**Kick-off: automatic wall grooving machine**

Electricians and plumbers cut vertical chases with a hand-held wall chaser. It is heavy, dusty work, and the top of the wall needs a ladder. We want a wheeled stand that carries a powered chaser and cuts the chase by itself once the operator has set its start and end. We plan 400 a year. It is a mid-priced contractor's machine, so cost matters.

**The work**
- Straight vertical chases in brick and block, at least 25 mm wide and 35 mm deep.
- Full depth to within 130 mm of the floor and of the ceiling, in rooms up to 2.7 m high.
- Walls may lean or bow by 5 mm either way.
- Fine sideways setting to the pencil mark, 20 mm each way, without moving the stand.
- A metre of chase in four minutes or less. Quick travel between cuts of at least 40 mm/s.

**Moving it**
- One person wheels it through a 700 mm doorway and over ramps of 5 degrees.
- Packed height at most 1,800 mm, mass at most 80 kg.
- No hand control may need more than 100 N.

**Supply and connections**
- One 230 V, 16 A single-phase site socket. Connected load 2,750 W.
- The site vacuum has a 35 mm hose.

**Safety**
- Emergency stop within reach. Nothing restarts by itself after a stop or a power cut.
- 30 mA residual-current protection on board.
- The saw must not run unless its blades are covered or in the wall.
- The head must not fall when power goes.

**Environment**
- Indoor building sites, with abrasive dust on everything, uneven floors and rough handling.

Processes and suppliers are open. Please report anything that depends on site conditions as plainly as the targets that are met.

The designer's answer:

**What the wall asks**

I take 200 N along the wall for the cut and 70 N pushing the stand away from it, both to be measured. A 35 mm depth settles the blade. With 125 mm blades, 27.5 mm would remain between spindle and wall, but the gear head's nose has a 25 mm radius and the hood in front needs 7.5 mm more. So I use 150 mm blades and set the depth at 40 mm. Five blades at 7 mm pitch with a 2.2 mm kerf cut 4 × 7 + 2.2 = 30.2 mm wide. They leave ribs of 4.8 mm, which may have to be broken out by hand.

I buy the saw complete: a 2,500 W chaser with a 35 mm dust port, about 7.2 kg with its blades. Drives and controls take about 8.5 A at 24 V, 204 W, or some 240 W from the mains, so the load is 2,740 W.

**Getting to the ceiling from under 1.8 m**

A mast tall enough for the whole wall won't pack under 1,800 mm. I make the mast 1,455 mm high with a 1,200 mm feed, and raise all of it. The saw's tail stands 283 mm from the spindle, so with the blades always down it would stop the cut that far below the ceiling. The head therefore turns half round on a 16 mm pin: blades down for the floor, up for the ceiling. The blades lie on the pin's axis, so the chase keeps its line.

Packed, the top pad stands at 1,587 mm, and a 2.7 m ceiling needs 1,113 mm of lift. One slide on the 1,452 mm frame gives only 784 mm from where the lift plate sits. Setting the plate some 330 mm lower would find the rest at best, but would hold the mast near its foot. I put a sliding stage between: 730 mm for the lift on the stage and 770 mm for the stage on the frame. At full height the stage still has 570 mm in the uprights.

One 3 mm rope works both. It runs from the winch over a sheave under the top beam, round one on the stage's foot, over one in its head and down to the lift. Its pulls on the stage cancel, so the lift rises first and takes the stage along at its stop. About 43 kg hangs on the rope, some 500 N with friction. Jacking the pad against the ceiling adds 350 N. At the crank that is 850 × 29.5 / 2.82 / 140 = 63 N, or about 80 N with losses. A motor would save at most 23 turns per lift and isn't worth its price. The winch has a load-pressure brake. The sheaves are only 12 rope diameters across, so the rope needs regular inspection. A break would still drop the mast, so lift and stage each need a catch that springs into their channels when the rope goes slack.

Acetal shoes run dry in the steel channels. Shims and floating sleeves set their play against the webs to 0.2 mm. Nothing sets the 0.35 mm a side between the flanges; it takes up the scatter of stock and welding. The two lift plates are aluminium: 240 × 210 × 14 mm in all weighs 1.9 kg, against 5.5 kg in steel.

**Feeding the head**

The head weighs about 15 kg, so an upward cut needs 150 + 200 = 350 N. A 16 mm trapezoidal screw with 4 mm lead would turn at 600 rpm for 40 mm/s. Over 1.4 m, in simple end bearings, its 11.5 mm core whips at about 715 rpm, which is too close, and it would lie in the grit. I choose 06B chain on 14 teeth. Its pitch radius is 21.4 mm, so 700 N takes 15 N m. At 50 mm/s that is 35 W from a 120 W gear motor. A power-off brake holds the head.

If a downward cut jams, one of the carriage's ball blocks sees roughly what the chain pulls. At the 1,100 N that the motor can give, that is too close to the block's static rating of 1,180 N. So the driver's current limit is set on each machine to stall the feed at 900 N: with the mast lashed down to the floor, a scale under the carriage, driven down, then reads 1,050 N with the head's weight. Unlashed, the mast would rise in its slides at about 420 N, as only the 43 kg on the rope hold it down.

The carriage runs on two 16 mm hardened rods with wiper-sealed ball blocks. Held only at their ends, the rods bend: half of a 98 N push at the middle of 1,386 mm gives about 4 mm if the ends are taken as hinged. Supported rails would cure that at a price. I let the wall set the depth instead.

**Depth from the wall itself**

A spring-loaded steel hood with a brush skirt covers the blades and rolls on the wall. As the saw plunges, the hood slides back 48 mm until it meets a stop screw with a switch in it. The plunge keeps that switch just closed. Its 70 mm travel is 11 mm of approach, 48 mm of hood travel and 11 mm in reserve, which covers 5 mm of wall and 4 mm of rod bend. A second switch lets the saw run only while the hood is pressed in.

The plunge pushes against 70 N from the blades and 28 N from the springs. The 30 W worm motor with its M12 screw is rated for 400 N, and the screw locks itself. The two 20 mm plunge rods lie within 1 mm of the blades' middle plane, so the cut hardly twists them. Both bores are in one aluminium block, so no bent sheet sets their line.

For the pencil mark, the mast slides 25 mm each way on two more 16 mm rods. An M12 screw moves it 1.75 mm a turn and locks at its 3 degree lead angle.

**Made 400 times a year**

No casting or moulding tool pays at this number. The trolley is mostly 40 × 20 × 2 mm and 30 × 30 × 3 mm S235 tube, sawn and welded. Brackets, mast ends and hood are laser-cut and bent, which asks for inside radii about equal to the thickness and reliefs beside the bends. Bores that must line up are reamed or drilled after welding. Lift shoes, plunge block and chain clamp are milled from sawn bar. Sheaves, their pins and the axles are turned. Wheels, castors, winch, chain, ball blocks, motors, saw and switchgear are bought.

**Power and leads**

The 1.2 mm steel box holds a 16 A breaker with a 30 mA trip and a self-holding main contactor. The red button drops it, which cuts saw and drives and lets the feed brake fall in. Only the start pad brings it back. Rising saw current slows feed and plunge. Two conduits and the saw's cord pass through a ring at the top of the left upright and hang in loops to the mast.

**Putting it together**

Trolley, stage, mast and box are welded and coated first. The stage drops into the uprights under two screwed caps, and the lift plates are bolted round it. The complete mast slides its fork over the shift screw's bush, and the shift rods are pushed through. Saw and hood follow, and the control box goes on last. For a blade change the saw is run forward, as the hood's upper rod otherwise ends 4 mm from the swivel plate. Then two screws free the hood and two more the guard cover with its guide.

**Check against the brief**

- Chase 30 × 40 mm: met, once any ribs left standing are broken out.
- Reach: met. The limit switches stop the blade centre at most 110 mm from the floor and 111 mm from the ceiling. The screw feet add their lift to the 110 mm, but the chase is still 35 mm deep √(75² − 70²) = 27 mm beyond the blade centre, so the lift at the blades may be 130 + 27 − 110 = 47 mm at most. 
- Wall 5 mm out: not shown. Wall and rod bend take 9 of the 11 mm, and the mast's lean within its shoes' play comes on top: in the lift's shoes alone 0.7 / 206, or 3.4 mm a metre each way. The total has to be worked out along the height, and the play cut or the plunge lengthened if it passes 11 mm; then to be tested.
- Side setting 25 mm: met.
- Quick travel 50 mm/s: met. A metre takes 200 s at 5 mm/s and about 25 s for plunging and drawing back, 15 s inside four minutes. But the 5 mm/s is assumed, and at least 1,000 / 215 = 4.7 mm/s is needed at full depth, so the time isn't shown yet; in hard brick, to be tested.
- Doorway: met, about 630 mm with the cord loop and a castor pedal turned out.
- Height 1,587 mm: met. Mass about 65 kg: an estimate, to be weighed.
- Ramp: tips at about 10 degrees packed, and 5 degrees ask a push of 638 × sin 5° = 56 N plus rolling resistance; to be tested. Fully raised it is about 3.5 degrees, so it may only be moved packed; the screw feet below must see to that.
- Hand force about 80 N: met by estimate.
- Load 2,740 W: not shown, as the last 10 W hang on the power supply. Its data sheet must give an efficiency of at least 204 / 250 = 82%.
- Held head: the brake must hold 150 × 21.4 / 80 = 40 N mm at the motor; its rating has to be confirmed.
- 35 mm hose, 30 mA trip, stop (on the box, 1,115 mm up), no restart, covered blades: met.
- Dust: the ball blocks have wipers, but the stage's guides are open; to be tested, and wipers added if the shoes bind or wear.
- Vertical chases on uneven floors: missed unless the wheels are packed up, as nothing levels the stand; that too falls to the screw feet.
- Rough handling: to be tested.
- Cost: not costed. Parts and work have to be priced before release, and the buyer must name a target.

Three weak spots remain. Only the castors are braked. They carry about 180 N against the 98 N push, so the floor must give a friction of 0.55, and dusty screed may not. Screw feet must lift the stand off its wheels and level it, be locked down whenever the mast is up, and reach far enough toward the wall for the raised mast and toward the operator for a downward cut, which tips the stand back; both reaches have to be worked out. Even when a downward cut takes 200 N off the stand's 638 N, a friction of 98 / 438 = 0.22 is then enough. Raised cuts rely on the operator jacking the pad against the ceiling, and nothing senses it. The ceiling must also bear 350 N on a 26 mm pad; a hung one may not, so the buyer must say whether such rooms occur. While the mast is raised, a switch in the pad must let the saw run and go into the wall only with the pad jacked tight. The force that closes it, and what tells the controls that the mast is raised, have to be worked out. The third is the rope, whose break drops the mast: the catches' hold in the thin channels and the jolt of some 43 kg have to be worked out. Both safeguards are missed so far. The model that follows has neither feet, pad switch nor rope catches yet, and can't be released without all three.

design.py (build123d, millimetres) builds the pieces and their assembly, and ends with product, the parts list, where each made piece names the folder of its shop programs. Its other words: bodies: what moves as one, the first standing still; joins: how the copies of a body hold; joints: a tree, each at 0 in the pose drawn; stops: copies that meet at the end of a range; couples: gears, screws, belts and cables; rolls: how it runs on the floor; springs: their two ends; cables: drawn only; order: each copy with the way it comes from, and how far; show: about six seconds of the product at work; along: threaded on before the wire is fixed; bends: pressed aside as the other moves; carries: the load of its use; yearly: how many are made in a year; spec: the ratings, loads, sizes and flows of such a product; drives: what moves each axis; tools: tool points with their payload. Part 1 of 5:

FILE: design.py
"""Automatic wall grooving machine: a trolley with a two-stage rope lift, a side shift, a chain feed and a swivelling plunge slide for a hooded wall chaser."""

import math

from build123d import *


RIGHT, LEFT, BACK, FRONT, UP, DOWN = (1, 0, 0), (-1, 0, 0), (0, 1, 0), (0, -1, 0), (0, 0, 1), (0, 0, -1)
SIDES = (-1, 1)
BASE = (Align.CENTER, Align.CENTER, Align.MIN)
CUT = Mode.SUBTRACT
CLEAR = {3: 3.4, 4: 4.5, 5: 5.5, 6: 6.6, 8: 9, 10: 11}  # ISO 273 medium
PITCH = {3: 0.5, 4: 0.7, 5: 0.8, 6: 1, 8: 1.25, 10: 1.5, 12: 1.75}  # ISO 261 coarse
PIN_HOLE, KEY_HOLE, PIN_PRESS, BUSH_PRESS, END_THREAD, RELIEF = 10.2, 11, 0.02, 0.04, 10, 1.2
SUNK_HEAD, SUNK_UNDER = 2.24, 0.2  # ISO 10642: the head across, in diameters, and how far it lies under the face
SUNK_RIM = {d: round(SUNK_HEAD * d / 2 + SUNK_UNDER, 1) for d in CLEAR}

# Trolley
TUBE_WALL, TUBE_R = 2, 3
RAIL_W, RAIL_H = 40, 20
BASE_W, BASE_L = 520, 455
SIDE_X, MID_Y, CORNER_L = 200, 160, 60
WHEEL_D, WHEEL_W, WHEEL_X, WHEEL_Y, RIM_D, TREAD_BLOCKS = 200, 50, 258, 425, 126, 40
AXLE_Z = WHEEL_D / 2
DECK_Z = AXLE_Z + RAIL_H / 2
AXLE_D, AXLE_COLLAR, HUB_L, AXLE_THREAD = 12, 10, 40, 17
HUB_X = SIDE_X + RAIL_W / 2 + AXLE_COLLAR
CASTOR_X, CASTOR_Y, CASTOR_D, CASTOR_TRAIL = 222, 50, 63, 22
CASTOR_TURN = {-1: 165, 1: 225}
CASTOR_PLATE, CASTOR_HOLES, CASTOR_FLANGE = (70, 90, 6), (42, 54), 2.5
CASTOR_H = DECK_Z - RAIL_H - CASTOR_PLATE[2]
FRAME_W, FRAME_TOP = 300, 1452
FRAME_X = FRAME_W / 2
POST, POST_Y, SHELF_Z = 30, 20, 865
POST_WALL, POST_R = 3, 4
UPRIGHT, UPRIGHT_Y = (40, 20, 3), 303
UPRIGHT_FRONT = UPRIGHT_Y - UPRIGHT[0] / 2
SHELF_RAIL_L = UPRIGHT_FRONT - POST_Y - POST / 2
BEAM_D, BEAM_H, BEAM_CAP = 60, 40, 2
BEAM_Y, BEAM_Z = UPRIGHT_FRONT - BEAM_D / 2, FRAME_TOP - BEAM_H / 2
RING_D, RING_WALL, RING_W, RING_Z = 42, 2.5, 15, 662
RING_X = FRAME_X + RING_D / 2
HANDLE_Z, HANDLE_OUT, HANDLE_BAR, HANDLE_SCREW_X = 848, 80, 170, 112
PEG, PEG_AT = (8, 10), (293, 560)
CABLE_RING_D = 52
CAP_T, CAP_W, CAP_H, CAP_REACH, CAP_STUD_Z = 3, 38, 46, 20, (1420, 1438)
CAP_TOP = FRAME_TOP + 2 * CAP_T

# Winch and crank
CRANK_Y, CRANK_Z, CRANK_X, CRANK_R, CRANK_T, CRANK_LEAN = 166, 876, 160, 140, 8, 10
CRANK_SHAFT_X, CRANK_SHAFT_D, CRANK_JOURNAL, CRANK_PIN_X, CRANK_SOCKET = 54, 18, 16, 65, (12, 23)
CRANK_SQUARE, CRANK_THREAD, CRANK_PIN_D = 12, 17, 5
CRANK_LUG, CRANK_LUG_FOOT, CRANK_BUSH_D = (40, 5), 41, 20
GRIP_L = 105
WINCH_MODULE, WINCH_TEETH, DRUM_D, DRUM_X = 1.5, (17, 48), 56, -12
DRUM_Y = CRANK_Y + WINCH_MODULE * sum(WINCH_TEETH) / 2
WINCH_PLATE, WINCH_PLATE_Y, WINCH_FLANGE, FRAME_EARTH = (FRAME_W - 2 * RAIL_H, 120, 4), 207, 30, (100, 19)
WINCH_SHIM, WINCH_HOLE = (72, 102, 2), 11  # the shim is picked, and the winch slid in its wide holes, until the crank shaft runs free in its bush
WINCH_PLATE_Z = SHELF_Z - RAIL_W
WINCH_FOOT = WINCH_PLATE_Z + WINCH_PLATE[2] + WINCH_SHIM[2]
WINCH_X, WINCH_BOLTS = -9, [(-9, 174), (-24, 242), (6, 242)]
ROPE_D = 3

# Stage
STAGE_TRAVEL, LIFT_TRAVEL, SHOE_PLAY = 770, 730, 0.2
FLANGE_PLAY = 0.35  # between a shoe and each flange of its channel: nothing sets it, so it takes up the scatter of stock and welding
STAGE, STAGE_Y, STAGE_FOOT_H, STAGE_HEAD_T = (30, 20, 2), 315, 40, 5
STAGE_SHOE = (UPRIGHT[0] - 2 * UPRIGHT[2] - 2 * FLANGE_PLAY, 50, 12)
SHOE_PAD, SHOE_PAD_Y, SHOE_SCREWS = (18, 44, 5), 310, 24
SHOE_SHIM, SHOE_BEVEL, TONGUE_BEVEL = 1, 2.5, 2  # the shims are picked to set the play, and the bevels clear the channels' root radii
STAGE_X = FRAME_X - UPRIGHT[2] - SHOE_PLAY - STAGE_SHOE[2] - SHOE_SHIM - SHOE_PAD[2]
STAGE_SHOE_Z = (140, CAP_TOP - CAP_T - STAGE_TRAVEL - STAGE_SHOE[1] / 2)
STOP_LUG = (15, STAGE[0] - 2 * STAGE[2] - 0.4, 6)
SHEAVE_PITCH, SHEAVE_D, SHEAVE_W, SHEAVE_GROOVE = 36, 41, 13, 4
SHEAVE_H, CHEEK_W, CHEEK_R, CHEEK_T, CHEEK_GAP = 22, 44, 13, 3, 16.2  # the rope can't pass between a sheave's rim and its fork
HEAD_CHEEK = (210, 38, 14)  # length, depth in the middle and at the ends
SHEAVE_PIN_D, SHEAVE_PIN_HEAD, CLIP_GROOVE = 9.97, (14, 2), (8, 1.1)
SHEAVE_BASE, SKEW_BASE_T, SHEAVE_PAD_T, SHEAVE_SCREWS = (72, 30, 5), 8, 6, 54
SHEAVE_RISE = SHEAVE_PAD_T + SHEAVE_H
BEAM_SHEAVE = (10, 264, FRAME_TOP - BEAM_H - SHEAVE_BASE[2] - SHEAVE_RISE)
FOOT_SHEAVE, FOOT_SKEW = (-3, 299, DECK_Z + STAGE_FOOT_H + SKEW_BASE_T + SHEAVE_RISE), 45
FOOT_AXIS = (math.cos(math.radians(FOOT_SKEW)), math.sin(math.radians(FOOT_SKEW)), 0)
ROPE_UP = (FOOT_SHEAVE[0] - SHEAVE_PITCH / 2 * FOOT_AXIS[1], FOOT_SHEAVE[1] + SHEAVE_PITCH / 2 * FOOT_AXIS[0])
HEAD_SHEAVE = (ROPE_UP[0] + SHEAVE_PITCH / 2, ROPE_UP[1], FRAME_TOP - SHEAVE_H)

# Lift
LIFT_W, LIFT_H, LIFT_Z, LIFT_T, LIFT_BOLTS = 240, 210, 565, 6, (186, 166)
LIFT_GAP, BACK_T = STAGE[0] + 2, 8
LIFT_FRONT, LIFT_BACK = STAGE_Y - LIFT_GAP / 2 - LIFT_T, STAGE_Y + LIFT_GAP / 2 + BACK_T
LIFT_SHOE_H, LIFT_SHOE_HEEL, LIFT_TONGUE = 40, 15, STAGE[0] - 2 * STAGE[2] - 2 * FLANGE_PLAY
LIFT_SHOE_TIP = STAGE_X - STAGE[2] - SHOE_PLAY - LIFT_BOLTS[0] / 2
LIFT_SHOE_STEP = LIFT_SHOE_TIP - STAGE[1] + 1
LIFT_STOPS = (LIFT_Z - (LIFT_BOLTS[1] + LIFT_SHOE_H) / 2 - STOP_LUG[2], LIFT_Z + (LIFT_BOLTS[1] + LIFT_SHOE_H) / 2 + LIFT_TRAVEL)
SLEEVE_D, SLEEVE_WALL, EYE_L = 14, 1.5, 60
SHOE_SLEEVE = (16, 3)  # it floats 1 each way on its bolt: the shoe is set out to its channel and then clamped

# Linear guides: 16 mm shafting, SC16UU blocks and SK16 supports
ROD_D = 16
BLOCK_W, BLOCK_AXIS, BLOCK_SHOULDER, BLOCK_H = 50, 19, 32.5, 38.5
BLOCK_L, BLOCK_HOLES = 44, (36, 34)
SUPPORT_AXIS, SUPPORT_L, SUPPORT_FOOT, SUPPORT_HOLES = 27, 16, 8, 38
ROD_TAP = (10, 24)
NUT, NUT_SCREWS, LEAD_D = (36, 24, 30), 24, 12

# Side shift
SHIFT_TRAVEL, SHIFT_BLOCK_X, SHIFT_RODS, SHIFT_Z, SHIFT_NUT_X = 25, 45, 140, 535, 86
SHIFT_Y = LIFT_BACK + BLOCK_AXIS
SHIFT_CHEEK_T, SHIFT_CHEEK_H, SHIFT_BUSH_D, SHIFT_FORK = 5, 176, 14, (14.4, 20)  # the fork at its root and its mouth
SHIFT_TIP_X, SHIFT_HEAD = 32, (18, 12)
SHIFT_ROD_HOLE = ROD_D + 0.03  # the shafting is bought ground, so the reamer gives the play
HANDLE_D, HANDLE_HOLE, HANDLE_X, HANDLE_LEG, HANDLE_BEND, HANDLE_HOOK, HANDLE_SEAT, HANDLE_DROP = 6, 6.2, 185, 22, 9, 145, 8, 65

# Mast
MAST_W, MAST_BOTTOM, MAST_TOP, MAST_FRONT = 280, 80, 1535, 403
MAST_ANGLE, MAST_T, MAST_LEG = (28, 45), 3, 43
FOOT_T = 4
MAST_X, MAST_BACK = MAST_W / 2, MAST_FRONT + MAST_ANGLE[1]
MAST_FACE = MAST_BACK - MAST_T
SHIFT_HEAD_X = MAST_X + SHIFT_CHEEK_T + 1.1
GUIDE_X, GUIDE_Y, GUIDE_Z, GUIDE_L = 84, MAST_FACE - SUPPORT_AXIS, 93, 1430
CEILING_BAR, CEILING_Y, CEILING_BOLTS, CEILING_BOSS, CEILING_PAD, CEILING_NECK = (270, 40, 3), 424, 242, (38, 18), (26, 15), 14
CEILING_STUD, CEILING_HOLE, LEAD_HOLE = (12, 30), 14, 16
SWITCH_Y, SWITCH_Z, SWITCH_SCREWS = 424, (178, 1432), 44
TIE_Z, TIE_Y, TIE_OUT = (270, 1284), 432, 7
JUNCTION, JUNCTION_Z, JUNCTION_SCREWS, JUNCTION_ENTRY, MAST_EARTH = (36, 44, 37), 430, 56, 21, (414, 380)

# Feed: ISO 606 chain 06B-1 on 14 teeth
CHAIN_PITCH, ROLLER_D, CHAIN_INSIDE, CHAIN_PLATE, CHAIN_W, SPROCKET_TEETH, CHAIN_SPAN = 9.525, 6.35, 5.72, 8.2, 11, 14, 141
CHAIN_PIN = (3.28, 13.5)
CHAIN_R = CHAIN_PITCH / 2 / math.sin(math.pi / SPROCKET_TEETH)
CHAIN_X, CHAIN_Y, SPROCKET_Z = -42, 408, 150
IDLER_Z = SPROCKET_Z + CHAIN_SPAN * CHAIN_PITCH
EAR_T, EAR_GAP, IDLER_HUB, IDLER_SPACER = 8, 28, 16, (14, 2.5, 21)
EAR_X = CHAIN_X - IDLER_HUB / 2
MOTOR_X, MOTOR_Y, MOTOR_D, MOTOR_SHAFT, MOTOR_GLAND_Z = -26, 365, 63, 15, 228
MOTOR_HOLES = [(y, z) for y in (-58, -10) for z in (-32, 32)]
BRACKET_T, BRACKET_FRONT, BRACKET_REACH, BRACKET_SLOT = 4, 336, 36, (-10, 2)  # the motor slides down to tension the chain
BRACKET_TOP, BRACKET_NOTCH = 205, (430, 178)  # the notch lets the pivot's nut pass

# Carriage, behind the control box
FEED_TRAVEL, FEED_BLOCKS, SPACER_T, BUFFER_RING, MAGNET, MAGNET_Z = 1200, 122, 15, (32, 10), (10, 3), 44
SPACER_L, SPACER_SCREWS = FEED_BLOCKS + BLOCK_L, (28, 15)
SUPPORT_REACH = (FEED_TRAVEL + SPACER_L + SUPPORT_L) / 2 + BUFFER_RING[1]
LOW_SUPPORT_Z = 107
CARRIAGE_Z = LOW_SUPPORT_Z + SUPPORT_REACH
SUPPORT_Z = (LOW_SUPPORT_Z, CARRIAGE_Z + SUPPORT_REACH)
CARRIAGE_W, CARRIAGE_H, CARRIAGE_T = 224, 176, 8
CARRIAGE_Y = GUIDE_Y + BLOCK_AXIS + SPACER_T
CARRIAGE_BACK = CARRIAGE_Y + CARRIAGE_T
CLAMP, CLAMP_OFFSET, CLAMP_SCREWS, CLAMP_CAP, CLAMP_TOOTH, CLAMP_TEETH = (60, 50, 27), 14, (23, 36), (33, 50, 4), (5, 3), 5
CLAMP_Z, CLAMP_FIXING, CLAMP_TAP_DEPTH = SPROCKET_Z + 72.5 * CHAIN_PITCH, 32, (15, 12)
CLAMP_GROOVE = (CHAIN_PIN[1] + 1, CHAIN_Y + CHAIN_R + CHAIN_PLATE / 2 + 0.2 - CARRIAGE_Y + CLAMP[2])

# Swivel: the head turns half round, blades down toward the floor or up toward the ceiling
SWIVEL_Z, SWIVEL_T, SWIVEL_SPAN, SWIVEL_EAR = CARRIAGE_Z - 15, 12, ((-24, 56), (-58, 140)), (100, 14)
SWIVEL_BACK = CARRIAGE_BACK + SWIVEL_T
PIVOT_D, PIVOT_HEAD, PIVOT_PLAY, PIVOT_THREAD = 16, (24, 5), 0.1, 16
SWIVEL_STOP, SWIVEL_STOP_R, SWIVEL_SLOT = (8, 18), 22, 8.4  # the slot lets the head turn only toward its cable loops, so they unwind
SWIVEL_KNOB, KNOB_STUD, KNOB_POINT, KNOB_TURN = 40, (10, 25), 3.5, 1440  # its cone point finds a seat at either end and takes up all the play of the pivot
KNOB_STAND = KNOB_STUD[1] - KNOB_POINT - (SUNK_RIM[5] - KNOB_STUD[0] / 2) - SWIVEL_T

# Saw; its sizes and the hood's are measured from the spindle, on the motor's middle plane
BLADE_D, BLADE_BORE, BLADE_CORE, BLADE_KERF, BLADE_SEGMENTS = 150, 22.23, 1.6, 2.2, 12
BLADES, BLADE_PITCH, BLADE_X = 5, 7, 51
BLADE_STACK = (BLADES - 1) * BLADE_PITCH + BLADE_CORE
ARBOR_PROUD, NUT_RECESS, BLADE_NUT_H = 1.5, 3.5, 10  # the nut clamps and the arbor centres cores of 1.4 to 1.8
SAW_X = -BLADE_X - BLADE_STACK / 2  # the blades lie on the swivel's axis, so the chase keeps its line when the head is turned
SAW_Y, SPINDLE_Y, SPINDLE_DROP, SAW_SCREWS, SAW_SCREW_Z = 516, 546, 98, 36, 100
SAW_D, SAW_TAIL, SAW_NECK, SPINDLE_NECK, DUST_PORT = 84, 283, (88, 146), 36, (35, -48, -38)
GUARD_R, GUARD_SPAN, GUARD_COVER_T, GUARD_MOUTH, GUARD_LUGS = 82, (44, 94), 2, 25, (130, 230)
SAW_BOSSES, SAW_SHIM = 88, (54, 18, 1)  # the shims are picked to fill the cradle
CRADLE_T, CRADLE_L, CRADLE_SPAN, CRADLE_TAB, CRADLE_EARTH = 5, 89, (90, 130), (56, 210), (-49, 120)
CRADLE_Y, CRADLE_HALF = SAW_Y + SAW_D / 2 + 2 + CRADLE_T, SAW_BOSSES / 2 + SAW_SHIM[2] + CRADLE_T

# Plunge; its heights are measured from the swivel's axis
PLUNGE_TRAVEL, PLUNGE_Z, PLUNGE_RODS, PLUNGE_ROD_D, ROD_SEAT, ROD_WASHER = 70, 77, 90, 20, 3, (26, 3)
PLUNGE_BLOCK, PLUNGE_BUSH, PLUNGE_SCREWS = (120, 30, 60), (23, 15), (48, 36)
PLUNGE_X = SAW_X + CRADLE_HALF + PLUNGE_BLOCK[1] / 2
PLUNGE_SCREW_X, PLUNGE_NUT_Y = PLUNGE_X + PLUNGE_BLOCK[1] / 2 + BLOCK_AXIS, PLUNGE_BLOCK[2] - NUT[1] / 2
PLUNGE_REACH = PLUNGE_BLOCK[2] + PLUNGE_TRAVEL
PLUNGE_GEAR, PLUNGE_MOTOR_HOLES = (34, 58, 34), [(x, z) for x in (-12, 12) for z in (-12, 28)]
COVER_T, COVER_X, COVER_Z, COVER_GAP, COVER_ENTRY, COVER_LEAD, COVER_HOLE = 1.5, (-14.5, 55), (13, 175), 2, (20, 68), (68, 155), 10
COVER_FRONT = PLUNGE_REACH + ROD_WASHER[1] + COVER_T

# Hood: it rolls on the wall, and springs hold it over the blades
CHASE_DEPTH, HOOD_T, HOOD_SIDE_T, HOOD_GAP, HOOD_X, HOOD_SPAN, HOOD_SLOT = 40, 1.5, 3, 1.5, 39.5, (20, 77), (34, 146)
HOOD_HALF, HOOD_SIDE_X = GUARD_R + HOOD_GAP + HOOD_T, GUARD_SPAN[1] + GUARD_COVER_T + HOOD_GAP
ROLLER, ROLLER_HUB, ROLLER_Y, ROLLER_Z = (22, 7), (10, 9), 72, 68
WALL_Y = ROLLER_Y + ROLLER[0] / 2
HOOD_TRAVEL = WALL_Y - BLADE_D / 2 + CHASE_DEPTH
HOOD_GUIDE, HOOD_GUIDE_Y, HOOD_GROOVE = (146, 36, 28), -48, (24, 6)
HOOD_ROD_D, HOOD_ROD_X, HOOD_RODS, HOOD_ROD_TAP, HOOD_BORE, HOOD_FLANGE = 10, 112, 84, (5, 16), 10.1, (121, 104)
HOOD_GUIDE_X, HOOD_GUIDE_SPAN = GUARD_SPAN[1] + GUARD_COVER_T, [HOOD_GUIDE_Y + s * HOOD_GUIDE[1] / 2 for s in SIDES]
HOOD_SEAT = HOOD_SPAN[1] - HOOD_SIDE_T
HOOD_SPRING = (13, 0.9, 26, 170)  # outside, wire, coils, free length: 16 N for the pair at rest and 28 N at full depth
WALL_SWITCH, WALL_SWITCH_AT, FLAG_W, DEPTH_STOP, SWITCH_PITCH = (8, 40), (-38, 22), 20, (12, 80), 1
SLOT_BRUSH, SKIRT_W = (50, 24, 1.5), 4

# Control box; heights on it are measured from the floor
BOX_W, BOX_H, BOX_D, BOX_T, BOX_FRONT, BOX_BORDER = 300, 250, 160, 1.2, -10, 25
BOX_TOP, BOX_MID, BOX_BACK = SHELF_Z + BOX_H, SHELF_Z + BOX_H / 2, BOX_FRONT + BOX_D
DOOR_W, DOOR_H, DOOR_D = BOX_W - 2 * BOX_BORDER - 4, BOX_H - 2 * BOX_BORDER - 4, 13.5
DOOR_STUD_X, DOOR_STUD_Y = (-80, 40), -2.5  # for the earth lead and the check cord
HINGE_X, HINGE_Y, HINGE_LUG, HINGE_PIN, HINGE_HOLE, HINGE_PLAY, DOOR_SWING = -115, -3, (14, 13, 3), (4, 246), 4.2, 0.7, 110
LOCK_X, LOCK_Z, LOCK_THREAD = 86, 1000, 19
STRIKE = (30, 190, 2)
SEAL_W, SEAL_T, SEAL_LIP, PLUG_BARB = 14, 2, 0.5, 1.5  # strips behind the borders; their lips wipe the door's rim
BOX_LUG, BOX_LUG_Y, BOX_LUG_Z, BOX_BOLT_X, DRAIN = (24, 56, 3), 80, 881, 60, (75, 899, 6)
BUTTON_HOLE, BUTTON_DEPTH, STOP_AT, START_AT, ROCKER_AT, ROCKER_HOLE = 22.3, 32, (0, 58), (76, 78), (-82, 58), (28, 22)
CONDUIT_D, CONDUIT_AT = 18, [(-128, 58), (-121, 118)]
SOCKET, SOCKET_AT, SOCKET_SCREWS, PLUG_AT = (70, 122, 25), (45, 979), 104, (36, 992)
KNOB_AT, ELBOW_AT, INLET_AT = (20, 1072), (22, 887), (118, 895)
EARTH_AT, FLOOR_HOLE, FLOOR_HOLE_AT = [(120, 105), (120, 70)], 8, (100, 125)
PANEL, PANEL_SCREWS, PANEL_STANDOFF = (232, 192, 2), (218, 178), 10
PANEL_Y = BOX_BACK - PANEL_STANDOFF - PANEL[2]
DIN_Z, DIN_L, DIN_SCREWS, DIN_H = 1020, 216, 170, 7.5  # EN 60715 rail 35 x 7.5
SUPPLY_X, TERMINAL_X, BREAKER_X, CONTACTOR_X, FUSE_X, MODULE_W = -68, -22, 10, (46, 82), 104, 35.6
DRIVER_X, DRIVER_Z, DRIVER_SCREWS = (-77, -23), 925, 42
BOARD, BOARD_CORNER, BOARD_AT, BOARD_HOLES, BOARD_STANDOFF = (96, 70, 1.6), 2, (54, 933), (88, 62), 10
BOARD_PLUGS = {"supply": (-38, 12), "feed": (-40, -4), "plunge": (-40, -19), "brake": (-24, -28), "encoder": (-8, -28), "limits": (10, -28), "saw": (42, -16), "start": (28, 28), "rocker": (13, 28),
               "knob": (-3, 28), "hood": (28, -28), "height": (42, 18)}
CLINCH_HOLE, STANDOFF_HOLE = {4: 5.4, 6: 8.7}, {3: 4.2, 4: 7.1}


def spot(x, y, z, up=UP, along=None):
    """A place: the piece's z points along up, its x along along."""
    return Location(Plane(origin=(x, y, z), x_dir=along, z_dir=up))


def grid(across, along):
    """The four corners of a hole pattern."""
    return [(i * across / 2, j * along / 2) for i in SIDES for j in SIDES]


def block(x, y, z, mode=Mode.ADD):
    """A block between limits, in the part that is being built."""
    with Locations((min(x), min(y), min(z))):
        Box(abs(x[1] - x[0]), abs(y[1] - y[0]), abs(z[1] - z[0]), align=Align.MIN, mode=mode)


def boss(d, start, way, length, mode=Mode.ADD):
    """A round boss from start along way, in the part that is being built."""
    with Locations(spot(*start, way)):
        Cylinder(d / 2, length, align=BASE, mode=mode)


def bore(d, start, way, length):
    boss(d, start, way, length, CUT)


def sunk_holes(d, places):
    """Holes for countersunk screws, in the part that is being built; each place lies on the face and points out of it."""
    with Locations(*places):
        CounterSinkHole(CLEAR[d] / 2, SUNK_RIM[d], counter_sink_angle=90)


def outline(points, plane=Plane.XY):
    with BuildSketch(plane) as sketch:
        with BuildLine():
            Polyline(*points, close=True)
        make_face()
    return sketch.sketch


def hexagon(across, z=0):
    with BuildSketch(Plane.XY.offset(z)) as sketch:
        RegularPolygon(across / 2, 6, major_radius=False)
    return sketch.sketch


def fold(points, t, plane=Plane.XY):
    """The section of a sheet with square bends of inside radius t; points follow its outside, turning left."""
    outer = [Vector(p) for p in points]
    normals = [Vector(0, 0, 1).cross(b - a).normalized() * t for a, b in zip(outer, outer[1:])]
    inner = [p + a + b for p, a, b in zip(outer, [Vector(), *normals], [*normals, Vector()])]
    with BuildSketch(plane) as sketch:
        with BuildLine():
            Polyline(*outer, *inner[::-1], close=True)
        make_face()
        for corners, radius in ((outer[1:-1], 2 * t), (inner[1:-1], t)):
            fillet([v for v in sketch.vertices() if any((Vector(v) - c).length < 0.001 for c in corners)], radius)
    return sketch.sketch


def turned(profile):
    """A piece revolved from (radius, z) points."""
    with BuildPart() as piece:
        revolve(outline(profile, Plane.XZ), Axis.Z)
    return piece.part


def box_tube(w, h, length, holes=(), wall=TUBE_WALL, radius=TUBE_R):
    with BuildPart() as tube:
        with BuildSketch():
            RectangleRounded(w, h, radius)
            RectangleRounded(w - 2 * wall, h - 2 * wall, radius - wall, mode=CUT)
        extrude(amount=length)
        for hole in holes:
            bore(*hole)
    return tube.part


def round_tube(d, wall, length):
    with BuildPart() as tube:
        with BuildSketch():
            Circle(d / 2)
            Circle(d / 2 - wall, mode=CUT)
        extrude(amount=length)
    return tube.part


def channel(w, h, wall, length, holes=()):
    with BuildPart() as section:
        with BuildSketch():
            Rectangle(w, h, align=(Align.CENTER, Align.MIN))
            with Locations((0, wall)):
                Rectangle(w - 2 * wall, h, align=(Align.CENTER, Align.MIN), mode=CUT)
        extrude(amount=length)
        for d, x, z in holes:
            bore(d, (x, 0, z), BACK, wall)
    return section.part


def plate(size, radius, *holes):
    """A plate with rounded corners; each of holes is a diameter and its places."""
    with BuildPart() as piece:
        with BuildSketch():
            RectangleRounded(size[0], size[1], radius)
            for d, places in holes:
                with Locations(*places):
                    Circle(d / 2, mode=CUT)
        extrude(amount=size[2])
    return piece.part


def rod(length, d=ROD_D, tap=None):
    """Ground shafting; tap is the thread in both ends and its depth."""
    with BuildPart() as shaft:
        Cylinder(d / 2, length, align=BASE)
        chamfer(shaft.edges().filter_by(GeomType.CIRCLE), 0.3)
        for z, way in ((0, UP), (length, DOWN)) if tap else ():
            bore(tap[0], (0, 0, z), way, tap[1])
    return shaft.part


def thread_end(z, length):
    """The profile of a threaded end that starts with a relief at the shoulder z."""
    r, relief = END_THREAD / 2, END_THREAD / 2 - RELIEF
    return [(relief, z), (relief, z + 2), (r, z + 2 + RELIEF), (r, z + length - RELIEF), (relief, z + length), (0, z + length)]


# ---------------------------------------------------------------- trolley


def make_front_rail():
    return box_tube(RAIL_W, RAIL_H, BASE_W)


def make_side_rail():
    return box_tube(RAIL_W, RAIL_H, BASE_L - RAIL_W, [(AXLE_D, (-RAIL_W / 2, 0, WHEEL_Y - RAIL_W), RIGHT, RAIL_W)])


def make_cross_rail():
    return box_tube(RAIL_W, RAIL_H, 2 * SIDE_X - RAIL_W)


def make_corner_tube():
    return box_tube(RAIL_W, RAIL_H, CORNER_L)


def make_castor_plate():
    return plate(CASTOR_PLATE, 4, (5, grid(*CASTOR_HOLES)))


AXLE_SHOULDER, AXLE_COLLAR_D = AXLE_COLLAR + HUB_L, 17
AXLE_SPIGOT = [(AXLE_D / 2 - 0.6, -RAIL_W), (AXLE_D / 2 - 0.1, 0.5 - RAIL_W), (AXLE_D / 2 - 0.1, 0)]
AXLE_SEAT = [(AXLE_COLLAR_D / 2, AXLE_COLLAR), (AXLE_D / 2, AXLE_COLLAR), (AXLE_D / 2, AXLE_SHOULDER - 0.3), (AXLE_D / 2 - 0.3, AXLE_SHOULDER)]  # for two 6201 bearings


def make_stub_axle():
    return turned([(0, -RAIL_W), *AXLE_SPIGOT, (AXLE_COLLAR_D / 2, 0), *AXLE_SEAT, *thread_end(AXLE_SHOULDER, AXLE_THREAD)])


def make_post():
    return box_tube(POST, POST, SHELF_Z - DECK_Z, (), POST_WALL, POST_R)


def make_shelf_bar():
    middle = FRAME_X - POST
    walls = ((CLEAR[6], 1), (KEY_HOLE, -1))  # each screw's head passes one wall and bears on the other
    handle = [(d, (0, HANDLE_Z - SHELF_Z + POST / 2, middle + s * HANDLE_SCREW_X), (-side, 0, 0), POST / 2) for s in SIDES for d, side in walls]
    box = [(d, (0, 0, middle + s * BOX_BOLT_X), (0, side, 0), POST / 2) for s in SIDES for d, side in walls]
    return box_tube(POST, POST, 2 * middle, handle + box, POST_WALL, POST_R)


def make_shelf_rail():
    return box_tube(RAIL_H, RAIL_W, SHELF_RAIL_L)


def make_upright():
    return channel(*UPRIGHT, FRAME_TOP - DECK_Z, [(5, 0, z - DECK_Z) for z in CAP_STUD_Z])


def make_top_beam():
    length = FRAME_W - 2 * BEAM_CAP
    screws = [(BEAM_SHEAVE[1] - BEAM_Y, -BEAM_H / 2, length / 2 + BEAM_SHEAVE[0] + s * SHEAVE_SCREWS / 2) for s in SIDES]
    return box_tube(BEAM_D, BEAM_H, length, [(CLEAR[8], at, BACK, TUBE_WALL) for at in screws])  # room for the sheave's screws


def make_beam_cap():
    return plate((BEAM_D, BEAM_H, BEAM_CAP), TUBE_R, (3, [(0, -BEAM_H / 2 + 7)]))  # the hole vents the beam


def make_ring():
    return round_tube(RING_D, RING_WALL, RING_W)


def make_cable_ring():
    return round_tube(CABLE_RING_D, RING_WALL, RING_W)


def make_winch_plate():
    """A channel between the shelf rails. Its origin is the middle of its underside."""
    length, width, t = WINCH_PLATE
    with BuildPart() as tray:
        extrude(fold([(-width / 2, WINCH_FLANGE), (-width / 2, 0), (width / 2, 0), (width / 2, WINCH_FLANGE)], t, Plane.YZ), length / 2, both=True)
        for x, y in WINCH_BOLTS:
            bore(WINCH_HOLE, (x, y - WINCH_PLATE_Y, 0), UP, t)
        bore(4, (FRAME_EARTH[0], -width / 2, FRAME_EARTH[1]), BACK, t)
    return tray.part


def make_winch_shim():
    return plate(WINCH_SHIM, 4, (CLEAR[8], [(x - WINCH_X, y - WINCH_PLATE_Y) for x, y in WINCH_BOLTS]))


def make_crank_lug():
    width, thickness = CRANK_LUG
    with BuildPart() as lug:
        with BuildSketch():
            Circle(width / 2)
            Rectangle(width, CRANK_LUG_FOOT, align=(Align.CENTER, Align.MAX))
            Circle(CRANK_BUSH_D / 2, mode=CUT)
        extrude(amount=thickness)
    return lug.part


def make_box_lug():
    return plate(BOX_LUG, 6, (CLEAR[6], [(0, (BOX_LUG[1] - BOX_LUG[0]) / 2)]))


def make_stop_cap():
    with BuildPart() as cap:
        extrude(fold([(0, -CAP_H), (0, 0), (-CAP_REACH, 0)], CAP_T, Plane.XZ), CAP_W / 2, both=True)
        for z in CAP_STUD_Z:
            bore(CLEAR[5], (0, 0, z - CAP_TOP), LEFT, CAP_T)
    return cap.part


CRANK_END = CRANK_X - CRANK_SHAFT_X
CRANK_STEP = FRAME_X - 2 - CRANK_SHAFT_X
CRANK_SHOULDER, JOURNAL_R = CRANK_END + CRANK_T - 0.5, CRANK_JOURNAL / 2 - 0.03
CRANK_MOUTH = [(CRANK_SHAFT_D / 2 - 0.5, 0), (CRANK_SHAFT_D / 2, 0.5)]
CRANK_NOSE = [(CRANK_SHAFT_D / 2, CRANK_STEP), (JOURNAL_R, CRANK_STEP), (JOURNAL_R, CRANK_SHOULDER - 0.3), (JOURNAL_R - 0.3, CRANK_SHOULDER)]


def make_crank_shaft():
    with BuildPart() as shaft:
        revolve(outline([(0, 0), *CRANK_MOUTH, *CRANK_NOSE, *thread_end(CRANK_SHOULDER, CRANK_THREAD)], Plane.XZ), Axis.Z)
        with BuildSketch(Plane.XY.offset(CRANK_END)):
            Circle(CRANK_SHAFT_D / 2)
            Rectangle(CRANK_SQUARE, CRANK_SQUARE, mode=CUT)
        extrude(amount=CRANK_T, mode=CUT)
        bore(CRANK_SOCKET[0], (0, 0, 0), UP, CRANK_SOCKET[1] + 2)
        bore(CRANK_PIN_D - PIN_PRESS, (-CRANK_SHAFT_D / 2, 0, CRANK_PIN_X - CRANK_SHAFT_X), RIGHT, CRANK_SHAFT_D)
    return shaft.part


def make_crank_arm():
    hub, tip = 17, 11
    slope = (hub - tip) / CRANK_R
    across = math.sqrt(1 - slope**2)
    with BuildPart() as arm:
        with BuildSketch():
            with BuildLine():
                at_hub = ThreePointArc((hub * slope, hub * across), (-hub, 0), (hub * slope, -hub * across))
                at_tip = ThreePointArc((CRANK_R + tip * slope, -tip * across), (CRANK_R + tip, 0), (CRANK_R + tip * slope, tip * across))
                Line(at_hub @ 1, at_tip @ 0)
                Line(at_tip @ 1, at_hub @ 0)
            make_face()
        extrude(amount=CRANK_T)
        with BuildSketch():
            RectangleRounded(CRANK_SQUARE + 0.2, CRANK_SQUARE + 0.2, 1)
            with Locations((CRANK_R, 0)):
                Circle(8 / 2)
        extrude(amount=CRANK_T, mode=CUT)
    return arm.part


# ---------------------------------------------------------------- stage, sheaves and lift


def make_stage_channel():
    return channel(*STAGE, FRAME_TOP - DECK_Z)


def make_stage_foot():
    half = STAGE_X - STAGE[1]
    return box_tube(STAGE[0], STAGE_FOOT_H, 2 * half, [(CLEAR[8], (0, STAGE_FOOT_H / 2, half + s * SHEAVE_SCREWS / 2), FRONT, TUBE_WALL) for s in SIDES])  # room for the sheave's screws


def make_stage_head():
    return plate((2 * STAGE_X, STAGE[0], STAGE_HEAD_T), 1)


def make_shoe_pad():
    return plate(SHOE_PAD, 2, (5, [(0, s * SHOE_SCREWS / 2) for s in SIDES]))


def make_shoe_shim():
    return plate((*SHOE_PAD[:2], SHOE_SHIM), 2, (CLEAR[5], [(0, s * SHOE_SCREWS / 2) for s in SIDES]))


def make_stop_lug():
    return plate(STOP_LUG, 1)


SHOE_SINK = 13.6


def make_stage_shoe():
    with BuildPart() as shoe:
        Box(*STAGE_SHOE, align=BASE)
        chamfer(shoe.edges().filter_by(Axis.Y).group_by(Axis.Z)[-1], SHOE_BEVEL)
        with Locations(*[(SHOE_PAD_Y - UPRIGHT_Y, s * SHOE_SCREWS / 2, STAGE_SHOE[2]) for s in SIDES]):
            CounterSinkHole(CLEAR[5] / 2, SHOE_SINK / 2, counter_sink_angle=90)
    return shoe.part


def make_sheave_pad():
    return plate((*SHEAVE_BASE[:2], SHEAVE_PAD_T), 3, (6, [(s * SHEAVE_SCREWS / 2, 0) for s in SIDES]))


def make_sheave_base():
    return plate(SHEAVE_BASE, 3, (CLEAR[6], [(s * SHEAVE_SCREWS / 2, 0) for s in SIDES]))


def make_skew_base():
    length, width, _ = SHEAVE_BASE
    nose = FOOT_SHEAVE[1] - STAGE_Y - 27
    with BuildPart() as base:
        with BuildSketch() as sketch:
            Polygon((length / 2, width / 2), (-length / 2, width / 2), (-length / 2, -width / 2 + 5), (-3, nose), (10, nose), (length / 2, -width / 2), align=None)
            fillet(sketch.vertices(), 3)
            with Locations(*[(s * SHEAVE_SCREWS / 2, 0) for s in SIDES]):
                Circle(CLEAR[6] / 2, mode=CUT)
        extrude(amount=SKEW_BASE_T)
    return base.part


def make_sheave_cheek():
    with BuildPart() as cheek:
        with BuildSketch():
            with BuildLine():
                nose = CenterArc((0, 0), CHEEK_R, 20, 140)
                Polyline(nose @ 1, (-CHEEK_W / 2, -SHEAVE_H), (CHEEK_W / 2, -SHEAVE_H), nose @ 0)
            make_face()
            Circle(PIN_HOLE / 2, mode=CUT)
        extrude(amount=CHEEK_T / 2, both=True)
    return cheek.part


def make_head_cheek():
    """Two of them carry the head sheave and make a girder of the stage's head."""
    length, middle, end = HEAD_CHEEK
    half = [(length / 2, -SHEAVE_H), (length / 2, end - SHEAVE_H), (CHEEK_W / 2, middle - SHEAVE_H)]
    with BuildPart() as cheek:
        with BuildSketch() as sketch:
            Polygon(*half, *[(-x, y) for x, y in half[::-1]], align=None)
            fillet([v for v in sketch.vertices() if v.Y > 1 - SHEAVE_H], 5)
            Circle(PIN_HOLE / 2, mode=CUT)
        extrude(amount=CHEEK_T / 2, both=True)
    return cheek.part


BEARING_NA4900, BEARING_6201 = (10, 22, 14, 14), (12, 32, 10, 18.4)  # bore, outside, inner ring's width and diameter
SHEAVE_SEAT = BEARING_NA4900[1] - 0.025  # P7, as the outer ring turns under the load; the spacers keep it in


def make_sheave():
    half, seat = SHEAVE_W / 2, SHEAVE_SEAT / 2
    with BuildPart() as sheave:
        revolve(outline([(seat, -half), (SHEAVE_D / 2 - 0.3, -half), (SHEAVE_D / 2, 0.3 - half), (SHEAVE_D / 2, half - 0.3), (SHEAVE_D / 2 - 0.3, half), (seat + 0.5, half), (seat, half - 0.5)], Plane.XZ), Axis.Z)
        with BuildSketch(Plane.XZ):
            with Locations(((SHEAVE_PITCH - ROPE_D) / 2, 0)):
                RectangleRounded(SHEAVE_D / 2, SHEAVE_GROOVE, ROPE_D / 2, align=(Align.MIN, Align.CENTER))
        revolve(axis=Axis.Z, mode=CUT)
    return sheave.part


FORK_HALF = CHEEK_GAP / 2 + CHEEK_T
CLIP_Z = FORK_HALF + 0.1
PIN_END = CLIP_Z + CLIP_GROOVE[1] + 2
PIN_BACK = -FORK_HALF - SHEAVE_PIN_HEAD[1]
PIN_SHANK = [(SHEAVE_PIN_HEAD[0] / 2, -FORK_HALF), (SHEAVE_PIN_D / 2, -FORK_HALF), (SHEAVE_PIN_D / 2, PIN_END - 0.5), (SHEAVE_PIN_D / 2 - 0.5, PIN_END)]


def make_sheave_pin():
    with BuildPart() as pin:
        revolve(outline([(0, PIN_BACK), (SHEAVE_PIN_HEAD[0] / 2, PIN_BACK), *PIN_SHANK, (0, PIN_END)], Plane.XZ), Axis.Z)
        with BuildSketch(Plane.XZ):
            with Locations((CLIP_GROOVE[0] / 2, CLIP_Z)):
                Rectangle(SHEAVE_PIN_D, CLIP_GROOVE[1], align=Align.MIN)  # for DIN 6799 8
        revolve(axis=Axis.Z, mode=CUT)
    return pin.part


SHEAVE_SPACER = (26, PIN_HOLE, 1)


def make_sheave_spacer():
    return round_tube(SHEAVE_SPACER[0], (SHEAVE_SPACER[0] - SHEAVE_SPACER[1]) / 2, SHEAVE_SPACER[2])


def make_lift_plate():
    return plate((LIFT_W, LIFT_H, LIFT_T), 8, (CLEAR[8], grid(*LIFT_BOLTS)), (CLEAR[10], [(0, 0)]))


SHIFT_BLOCKS = grid(2 * SHIFT_BLOCK_X, SHIFT_RODS)
SHIFT_BLOCK_SCREWS = [(x + u, z + v) for x, z in SHIFT_BLOCKS for u, v in grid(*BLOCK_HOLES[::-1])]
SHIFT_NUT_SCREWS = [(SHIFT_NUT_X, SHIFT_Z - LIFT_Z + s * NUT_SCREWS / 2) for s in SIDES]


def make_back_plate():
    return plate((LIFT_W, LIFT_H, BACK_T), 8, (CLEAR[8], grid(*LIFT_BOLTS)), (CLEAR[10], [(0, 0)]), (CLEAR[5], SHIFT_BLOCK_SCREWS), (5, SHIFT_NUT_SCREWS))


def make_lift_shoe():
    with BuildPart() as shoe:
        block((-LIFT_SHOE_H / 2, LIFT_SHOE_H / 2), (-LIFT_GAP / 2, LIFT_GAP / 2), (-LIFT_SHOE_HEEL, LIFT_SHOE_TIP))
        for s in SIDES:
            block((-LIFT_SHOE_H, LIFT_SHOE_H), (s * LIFT_TONGUE / 2, s * LIFT_GAP), (LIFT_SHOE_STEP, LIFT_SHOE_TIP), CUT)
        chamfer(shoe.edges().filter_by(Axis.X).group_by(Axis.Z)[-1], TONGUE_BEVEL)
        bore(SHOE_SLEEVE[0], (0, -LIFT_GAP / 2, 0), BACK, LIFT_GAP)
    return shoe.part


def make_shoe_sleeve():
    return round_tube(*SHOE_SLEEVE, LIFT_GAP)


def make_rope_sleeve():
    return round_tube(SLEEVE_D, SLEEVE_WALL, LIFT_GAP)


# ---------------------------------------------------------------- side shift and mast


def make_lead_nut():
    with BuildPart() as nut:
        Box(*NUT, align=BASE)
        bore(LEAD_D, (0, -NUT[1] / 2, BLOCK_AXIS), BACK, NUT[1])
        with Locations(*[(s * NUT_SCREWS / 2, 0, NUT[2]) for s in SIDES]):
            Hole(CLEAR[5] / 2)
    return nut.part


def make_shift_rod():
    return rod(MAST_W + 2 * SHIFT_CHEEK_T, tap=ROD_TAP)


SHIFT_SCREW_L = SHIFT_HEAD_X - SHIFT_TIP_X
SHIFT_THREAD_L = SHIFT_SCREW_L - 8
SHIFT_CROWN = [(SHIFT_HEAD[0] / 2 - 0.5, -SHIFT_HEAD[1]), (SHIFT_HEAD[0] / 2, 0.5 - SHIFT_HEAD[1])]
SHIFT_SHANK = [(SHIFT_HEAD[0] / 2, 0), (LEAD_D / 2, 0), (LEAD_D / 2, SHIFT_SCREW_L - 1.3), (LEAD_D / 2 - 1.3, SHIFT_SCREW_L)]


def make_shift_screw():
    with BuildPart() as screw:
        revolve(outline([(0, -SHIFT_HEAD[1]), *SHIFT_CROWN, *SHIFT_SHANK, (0, SHIFT_SCREW_L)], Plane.XZ), Axis.Z)
        bore(HANDLE_HOLE, (0, 0, -SHIFT_HEAD[1]), UP, HANDLE_SEAT + 0.5)
    return screw.part


HANDLE_REACH = HANDLE_X - SHIFT_HEAD_X - SHIFT_HEAD[1] + HANDLE_SEAT


def make_shift_handle():
    with BuildPart() as handle:
        with BuildLine(Plane.XZ):
            Line((0, 0), (0, HANDLE_REACH - HANDLE_BEND))
            hook = CenterArc((HANDLE_BEND, HANDLE_REACH - HANDLE_BEND), HANDLE_BEND, 180, -HANDLE_HOOK)
            PolarLine(hook @ 1, HANDLE_LEG, 90 - HANDLE_HOOK)
        with BuildSketch():
            Circle(HANDLE_D / 2)
        sweep()
    return handle.part


def make_shift_cheek():
    """Its origin lies between the two rods; its fork slides over the shift screw's bush."""
    nose, tail, screw = -16, MAST_BACK - 8 - SHIFT_Y, SHIFT_Z - LIFT_Z
    root, mouth = (w / 2 for w in SHIFT_FORK)
    with BuildPart() as cheek:
        with BuildSketch():
            with Locations(((nose + tail) / 2, 0)):
                RectangleRounded(tail - nose, SHIFT_CHEEK_H, 8)
            with Locations(*[(0, s * SHIFT_RODS / 2) for s in SIDES]):
                Circle(SHIFT_ROD_HOLE / 2, mode=CUT)
            with Locations((0, screw)):
                Circle(root, mode=CUT)
                Polygon((0, root), (nose / 2, root), (nose, mouth), (nose, -mouth), (nose / 2, -root), (0, -root), align=None, mode=CUT)
        extrude(amount=SHIFT_CHEEK_T)
    return cheek.part


MAST_SIDE_L = MAST_TOP - MAST_BOTTOM - 2 * MAST_T
SWITCH_HOLES = [z + s * SWITCH_SCREWS / 2 for z in SWITCH_Z for s in SIDES]
JUNCTION_HOLES = [JUNCTION_Z + s * JUNCTION_SCREWS / 2 for s in SIDES]


def mast_side(holes=()):
    """Its z runs down from the mast's head; each of holes is a diameter and its y and z in the machine."""
    back, side = MAST_ANGLE
    with BuildPart() as angle:
        extrude(outline([(0, 0), (back, 0), (back, MAST_T), (MAST_T, MAST_T), (MAST_T, side), (0, side)]), MAST_SIDE_L)
        for d, y, z in holes:
            bore(d, (0, MAST_BACK - y, MAST_TOP - MAST_T - z), RIGHT, MAST_T)
    return angle.part


def make_left_mast_side():
    return mast_side([(CLEAR[4], SWITCH_Y, z) for z in SWITCH_HOLES] + [(3, SWITCH_Y, z) for z in JUNCTION_HOLES] + [(LEAD_HOLE, SWITCH_Y, JUNCTION_Z), (4, *MAST_EARTH)])


def make_right_mast_side():
    return mast_side()


SUPPORT_STUD_X = [s * GUIDE_X + t * SUPPORT_HOLES / 2 for s in SIDES for t in SIDES]


def mast_end(t, support_height, holes=()):
    """A folded angle between the sides' back flanges, with wings that cover the sides' ends. Its origin is the middle of the outer corner."""
    depth, relief = MAST_FACE + t - MAST_FRONT, 3 * t + 1
    with BuildPart() as end:
        extrude(fold([(-depth, 0), (0, 0), (0, MAST_LEG)], t, Plane.YZ), MAST_X - MAST_ANGLE[0], both=True)
        block((-MAST_X, MAST_X), (-depth, -relief), (0, t))
        fillet([e for e in end.edges().filter_by(Axis.Z) if abs(e.center().Y + relief) < 0.01 and abs(e.center().X) < MAST_X - 1], t)
        for x in SUPPORT_STUD_X:
            bore(5, (x, 0, support_height), FRONT, t)
        for d, x in holes:
            bore(d, (x, CEILING_Y - MAST_FACE - t, 0), UP, t)
    return end.part


FOOT_Z = MAST_BOTTOM + MAST_T - FOOT_T


def make_mast_foot():
    return mast_end(FOOT_T, SUPPORT_Z[0] - FOOT_Z)


def make_mast_head():
    return mast_end(MAST_T, MAST_TOP - SUPPORT_Z[1], [(CLEAR[6], s * CEILING_BOLTS / 2) for s in SIDES])


def idler_ear(hole):
    """Its origin is the idler's axis."""
    back, top, front = MAST_FACE - CHAIN_Y, MAST_TOP - MAST_T - IDLER_Z, MAST_FRONT - CHAIN_Y
    with BuildPart() as ear:
        with BuildSketch():
            with BuildLine():
                nose = CenterArc((0, 0), 13, 170, 118)
                Polyline(nose @ 1, (back, 0), (back, top - MAST_T - 1), (back - MAST_T - 1, top), (front, top), nose @ 0)
            make_face()
            Circle(hole / 2, mode=CUT)
        extrude(amount=EAR_T)
    return ear.part


def make_tapped_ear():
    return idler_ear(8)


def make_plain_ear():
    return idler_ear(IDLER_SPACER[0] + 0.5)


def make_idler_spacer():
    """It passes through the plain ear, so the bolt clamps the idler's hub and not the ears."""
    return round_tube(*IDLER_SPACER)

def make_motor_bracket():
    """Its origin is the motor shaft on the face that the motor bears on."""
    foot, top, back = MAST_BOTTOM + MAST_T - SPROCKET_Z, BRACKET_TOP - SPROCKET_Z, MAST_FACE - CHAIN_Y
    with BuildPart() as bracket:
        extrude(fold([(BRACKET_REACH - BRACKET_T, top), (-BRACKET_T, top), (-BRACKET_T, foot)], BRACKET_T, Plane.XZ.offset(-back)), MAST_FACE - BRACKET_FRONT, dir=FRONT)
        with BuildSketch(Plane.YZ):
            for width, places in ((27, [(0, 0)]), (CLEAR[5], MOTOR_HOLES)):
                with Locations(*[(y, z + sum(BRACKET_SLOT) / 2) for y, z in places]):
                    SlotCenterToCenter(BRACKET_SLOT[1] - BRACKET_SLOT[0], width, rotation=90)
            with Locations((back, foot)):
                Rectangle(6, 6, rotation=45)
        extrude(amount=-BRACKET_T, mode=CUT)
        block((-BRACKET_T, BRACKET_REACH), (BRACKET_NOTCH[0] - CHAIN_Y, back), (BRACKET_NOTCH[1] - SPROCKET_Z, top), CUT)
    return bracket.part


def make_ceiling_bar():
    return plate(CEILING_BAR, 5, (CLEAR[6], [(s * CEILING_BOLTS / 2, 0) for s in SIDES]), (CEILING_HOLE, [(0, 0)]))


def make_ceiling_boss():
    with BuildPart() as piece:
        Cylinder(CEILING_BOSS[0] / 2, CEILING_BOSS[1], align=BASE)
        Hole(CEILING_STUD[0] / 2)
    return piece.part


def make_guide_rod():
    return rod(GUIDE_L)


# ---------------------------------------------------------------- carriage, swivel, cradle and hood

SPACER_HOLES = [(u, s * FEED_BLOCKS / 2 + v) for s in SIDES for u, v in grid(*BLOCK_HOLES)]
SPACER_TAPS = [(s * SPACER_SCREWS[0] / 2, SPACER_SCREWS[1]) for s in SIDES]
CLAMP_TAPS = [(CLAMP_FIXING / 2 + u, v) for u, v in grid(CLAMP_FIXING, CLAMP_SCREWS[1])]
FEED_BLOCK_SCREWS = [(s * GUIDE_X + u, v) for s in SIDES for u, v in SPACER_HOLES]
CARRIAGE_SCREWS = [(s * GUIDE_X + u, v) for s in SIDES for u, v in SPACER_TAPS] + [(CHAIN_X + u, CLAMP_Z - CARRIAGE_Z + v) for u, v in CLAMP_TAPS]
PLUNGE_ROD_Z = [PLUNGE_Z + s * PLUNGE_RODS / 2 for s in SIDES]
PLUNGE_MOTOR_AT = [(PLUNGE_SCREW_X + u, PLUNGE_Z + v) for u, v in PLUNGE_MOTOR_HOLES]


def make_block_spacer():
    with BuildPart() as spacer:
        Box(BLOCK_W, SPACER_L, SPACER_T, align=BASE)
        for d, places in ((CLEAR[5], SPACER_HOLES), (5, SPACER_TAPS)):
            with Locations(*places):
                Hole(d / 2)
    return spacer.part


def make_carriage_plate():
    """Its origin is the middle of the face that the swivel turns on."""
    pivot = SWIVEL_Z - CARRIAGE_Z
    with BuildPart() as carriage:
        with BuildSketch():
            RectangleRounded(CARRIAGE_W, CARRIAGE_H, 4)
            with Locations((0, pivot)):
                Circle(PIVOT_D / 2, mode=CUT)
                SlotArc(CenterArc((0, 0), SWIVEL_STOP_R, 270, 180, mode=Mode.PRIVATE), SWIVEL_SLOT, mode=CUT)
        extrude(amount=CARRIAGE_T)
        sunk_holes(5, [spot(x, z, 0, DOWN) for x, z in FEED_BLOCK_SCREWS + CARRIAGE_SCREWS])
        sunk_holes(5, [spot(s * GUIDE_X, pivot, 0, DOWN) for s in SIDES])  # the seats for the swivel knob's point
    return carriage.part


def make_chain_clamp():
    """Its origin lies under the chain, on the face toward the carriage plate."""
    with BuildPart() as clamp:
        with Locations((CLAMP_OFFSET, 0)):
            Box(*CLAMP, align=BASE)
        block((-CLAMP_GROOVE[0] / 2, CLAMP_GROOVE[0] / 2), (-CLAMP[1], CLAMP[1]), (CLAMP[2] - CLAMP_GROOVE[1], CLAMP[2]), CUT)
        with BuildSketch(Plane.XY.offset(CLAMP[2])):
            with GridLocations(0, CHAIN_PITCH, 1, CLAMP_TEETH):
                Rectangle(*CLAMP_TOOTH)  # they stand between the chain's rollers
        extrude(amount=-CLAMP_GROOVE[1])
        for x, y in grid(*CLAMP_SCREWS):
            bore(4, (x, y, CLAMP[2]), DOWN, CLAMP_TAP_DEPTH[0])
        for x, y in CLAMP_TAPS:
            bore(5, (x, y, 0), UP, CLAMP_TAP_DEPTH[1])
    return clamp.part


def make_clamp_cap():
    return plate(CLAMP_CAP, 3, (CLEAR[4], grid(*CLAMP_SCREWS)))


def make_swivel_plate():
    """Its origin is the pivot, on the face that carries the rods."""
    ((left, right), (low, high)), (tip, half) = SWIVEL_SPAN, SWIVEL_EAR
    with BuildPart() as swivel:
        with BuildSketch() as sketch:
            Polygon((left, low), (right, low), (tip, -half), (tip, half), (right, -low), (right, high), (left, high), align=None)
            fillet(sketch.vertices(), 5)
            for d, at in ((PIVOT_D, (0, 0)), (SWIVEL_STOP[0] - PIN_PRESS, (0, -SWIVEL_STOP_R)), (KNOB_STUD[0], (GUIDE_X, 0))):
                with Locations(at):
                    Circle(d / 2, mode=CUT)
        extrude(amount=SWIVEL_T)
        sunk_holes(ROD_TAP[0], [(PLUNGE_X, z, SWIVEL_T) for z in PLUNGE_ROD_Z])
        sunk_holes(4, [(x, z, SWIVEL_T) for x, z in PLUNGE_MOTOR_AT])
        for z in PLUNGE_ROD_Z:
            bore(PLUNGE_ROD_D + PIN_PRESS, (PLUNGE_X, z, 0), UP, ROD_SEAT)
    return swivel.part


PIVOT_SHOULDER = SWIVEL_T + CARRIAGE_T + PIVOT_PLAY
PIVOT_SEAT, PIVOT_JOURNAL = (PIVOT_D + BUSH_PRESS) / 2, PIVOT_D / 2 - 0.03
PIVOT_SHANK = [(PIVOT_HEAD[0] / 2, 0), (PIVOT_SEAT, 0), (PIVOT_SEAT, SWIVEL_T - 1), (PIVOT_JOURNAL, SWIVEL_T - 0.5), (PIVOT_JOURNAL, PIVOT_SHOULDER - 0.5), (PIVOT_JOURNAL - 0.5, PIVOT_SHOULDER)]


def make_pivot_pin():
    return turned([(0, -PIVOT_HEAD[1]), (PIVOT_HEAD[0] / 2, -PIVOT_HEAD[1]), *PIVOT_SHANK, *thread_end(PIVOT_SHOULDER, PIVOT_THREAD)])


def make_plunge_rod():
    return rod(ROD_SEAT + PLUNGE_REACH, PLUNGE_ROD_D, ROD_TAP)
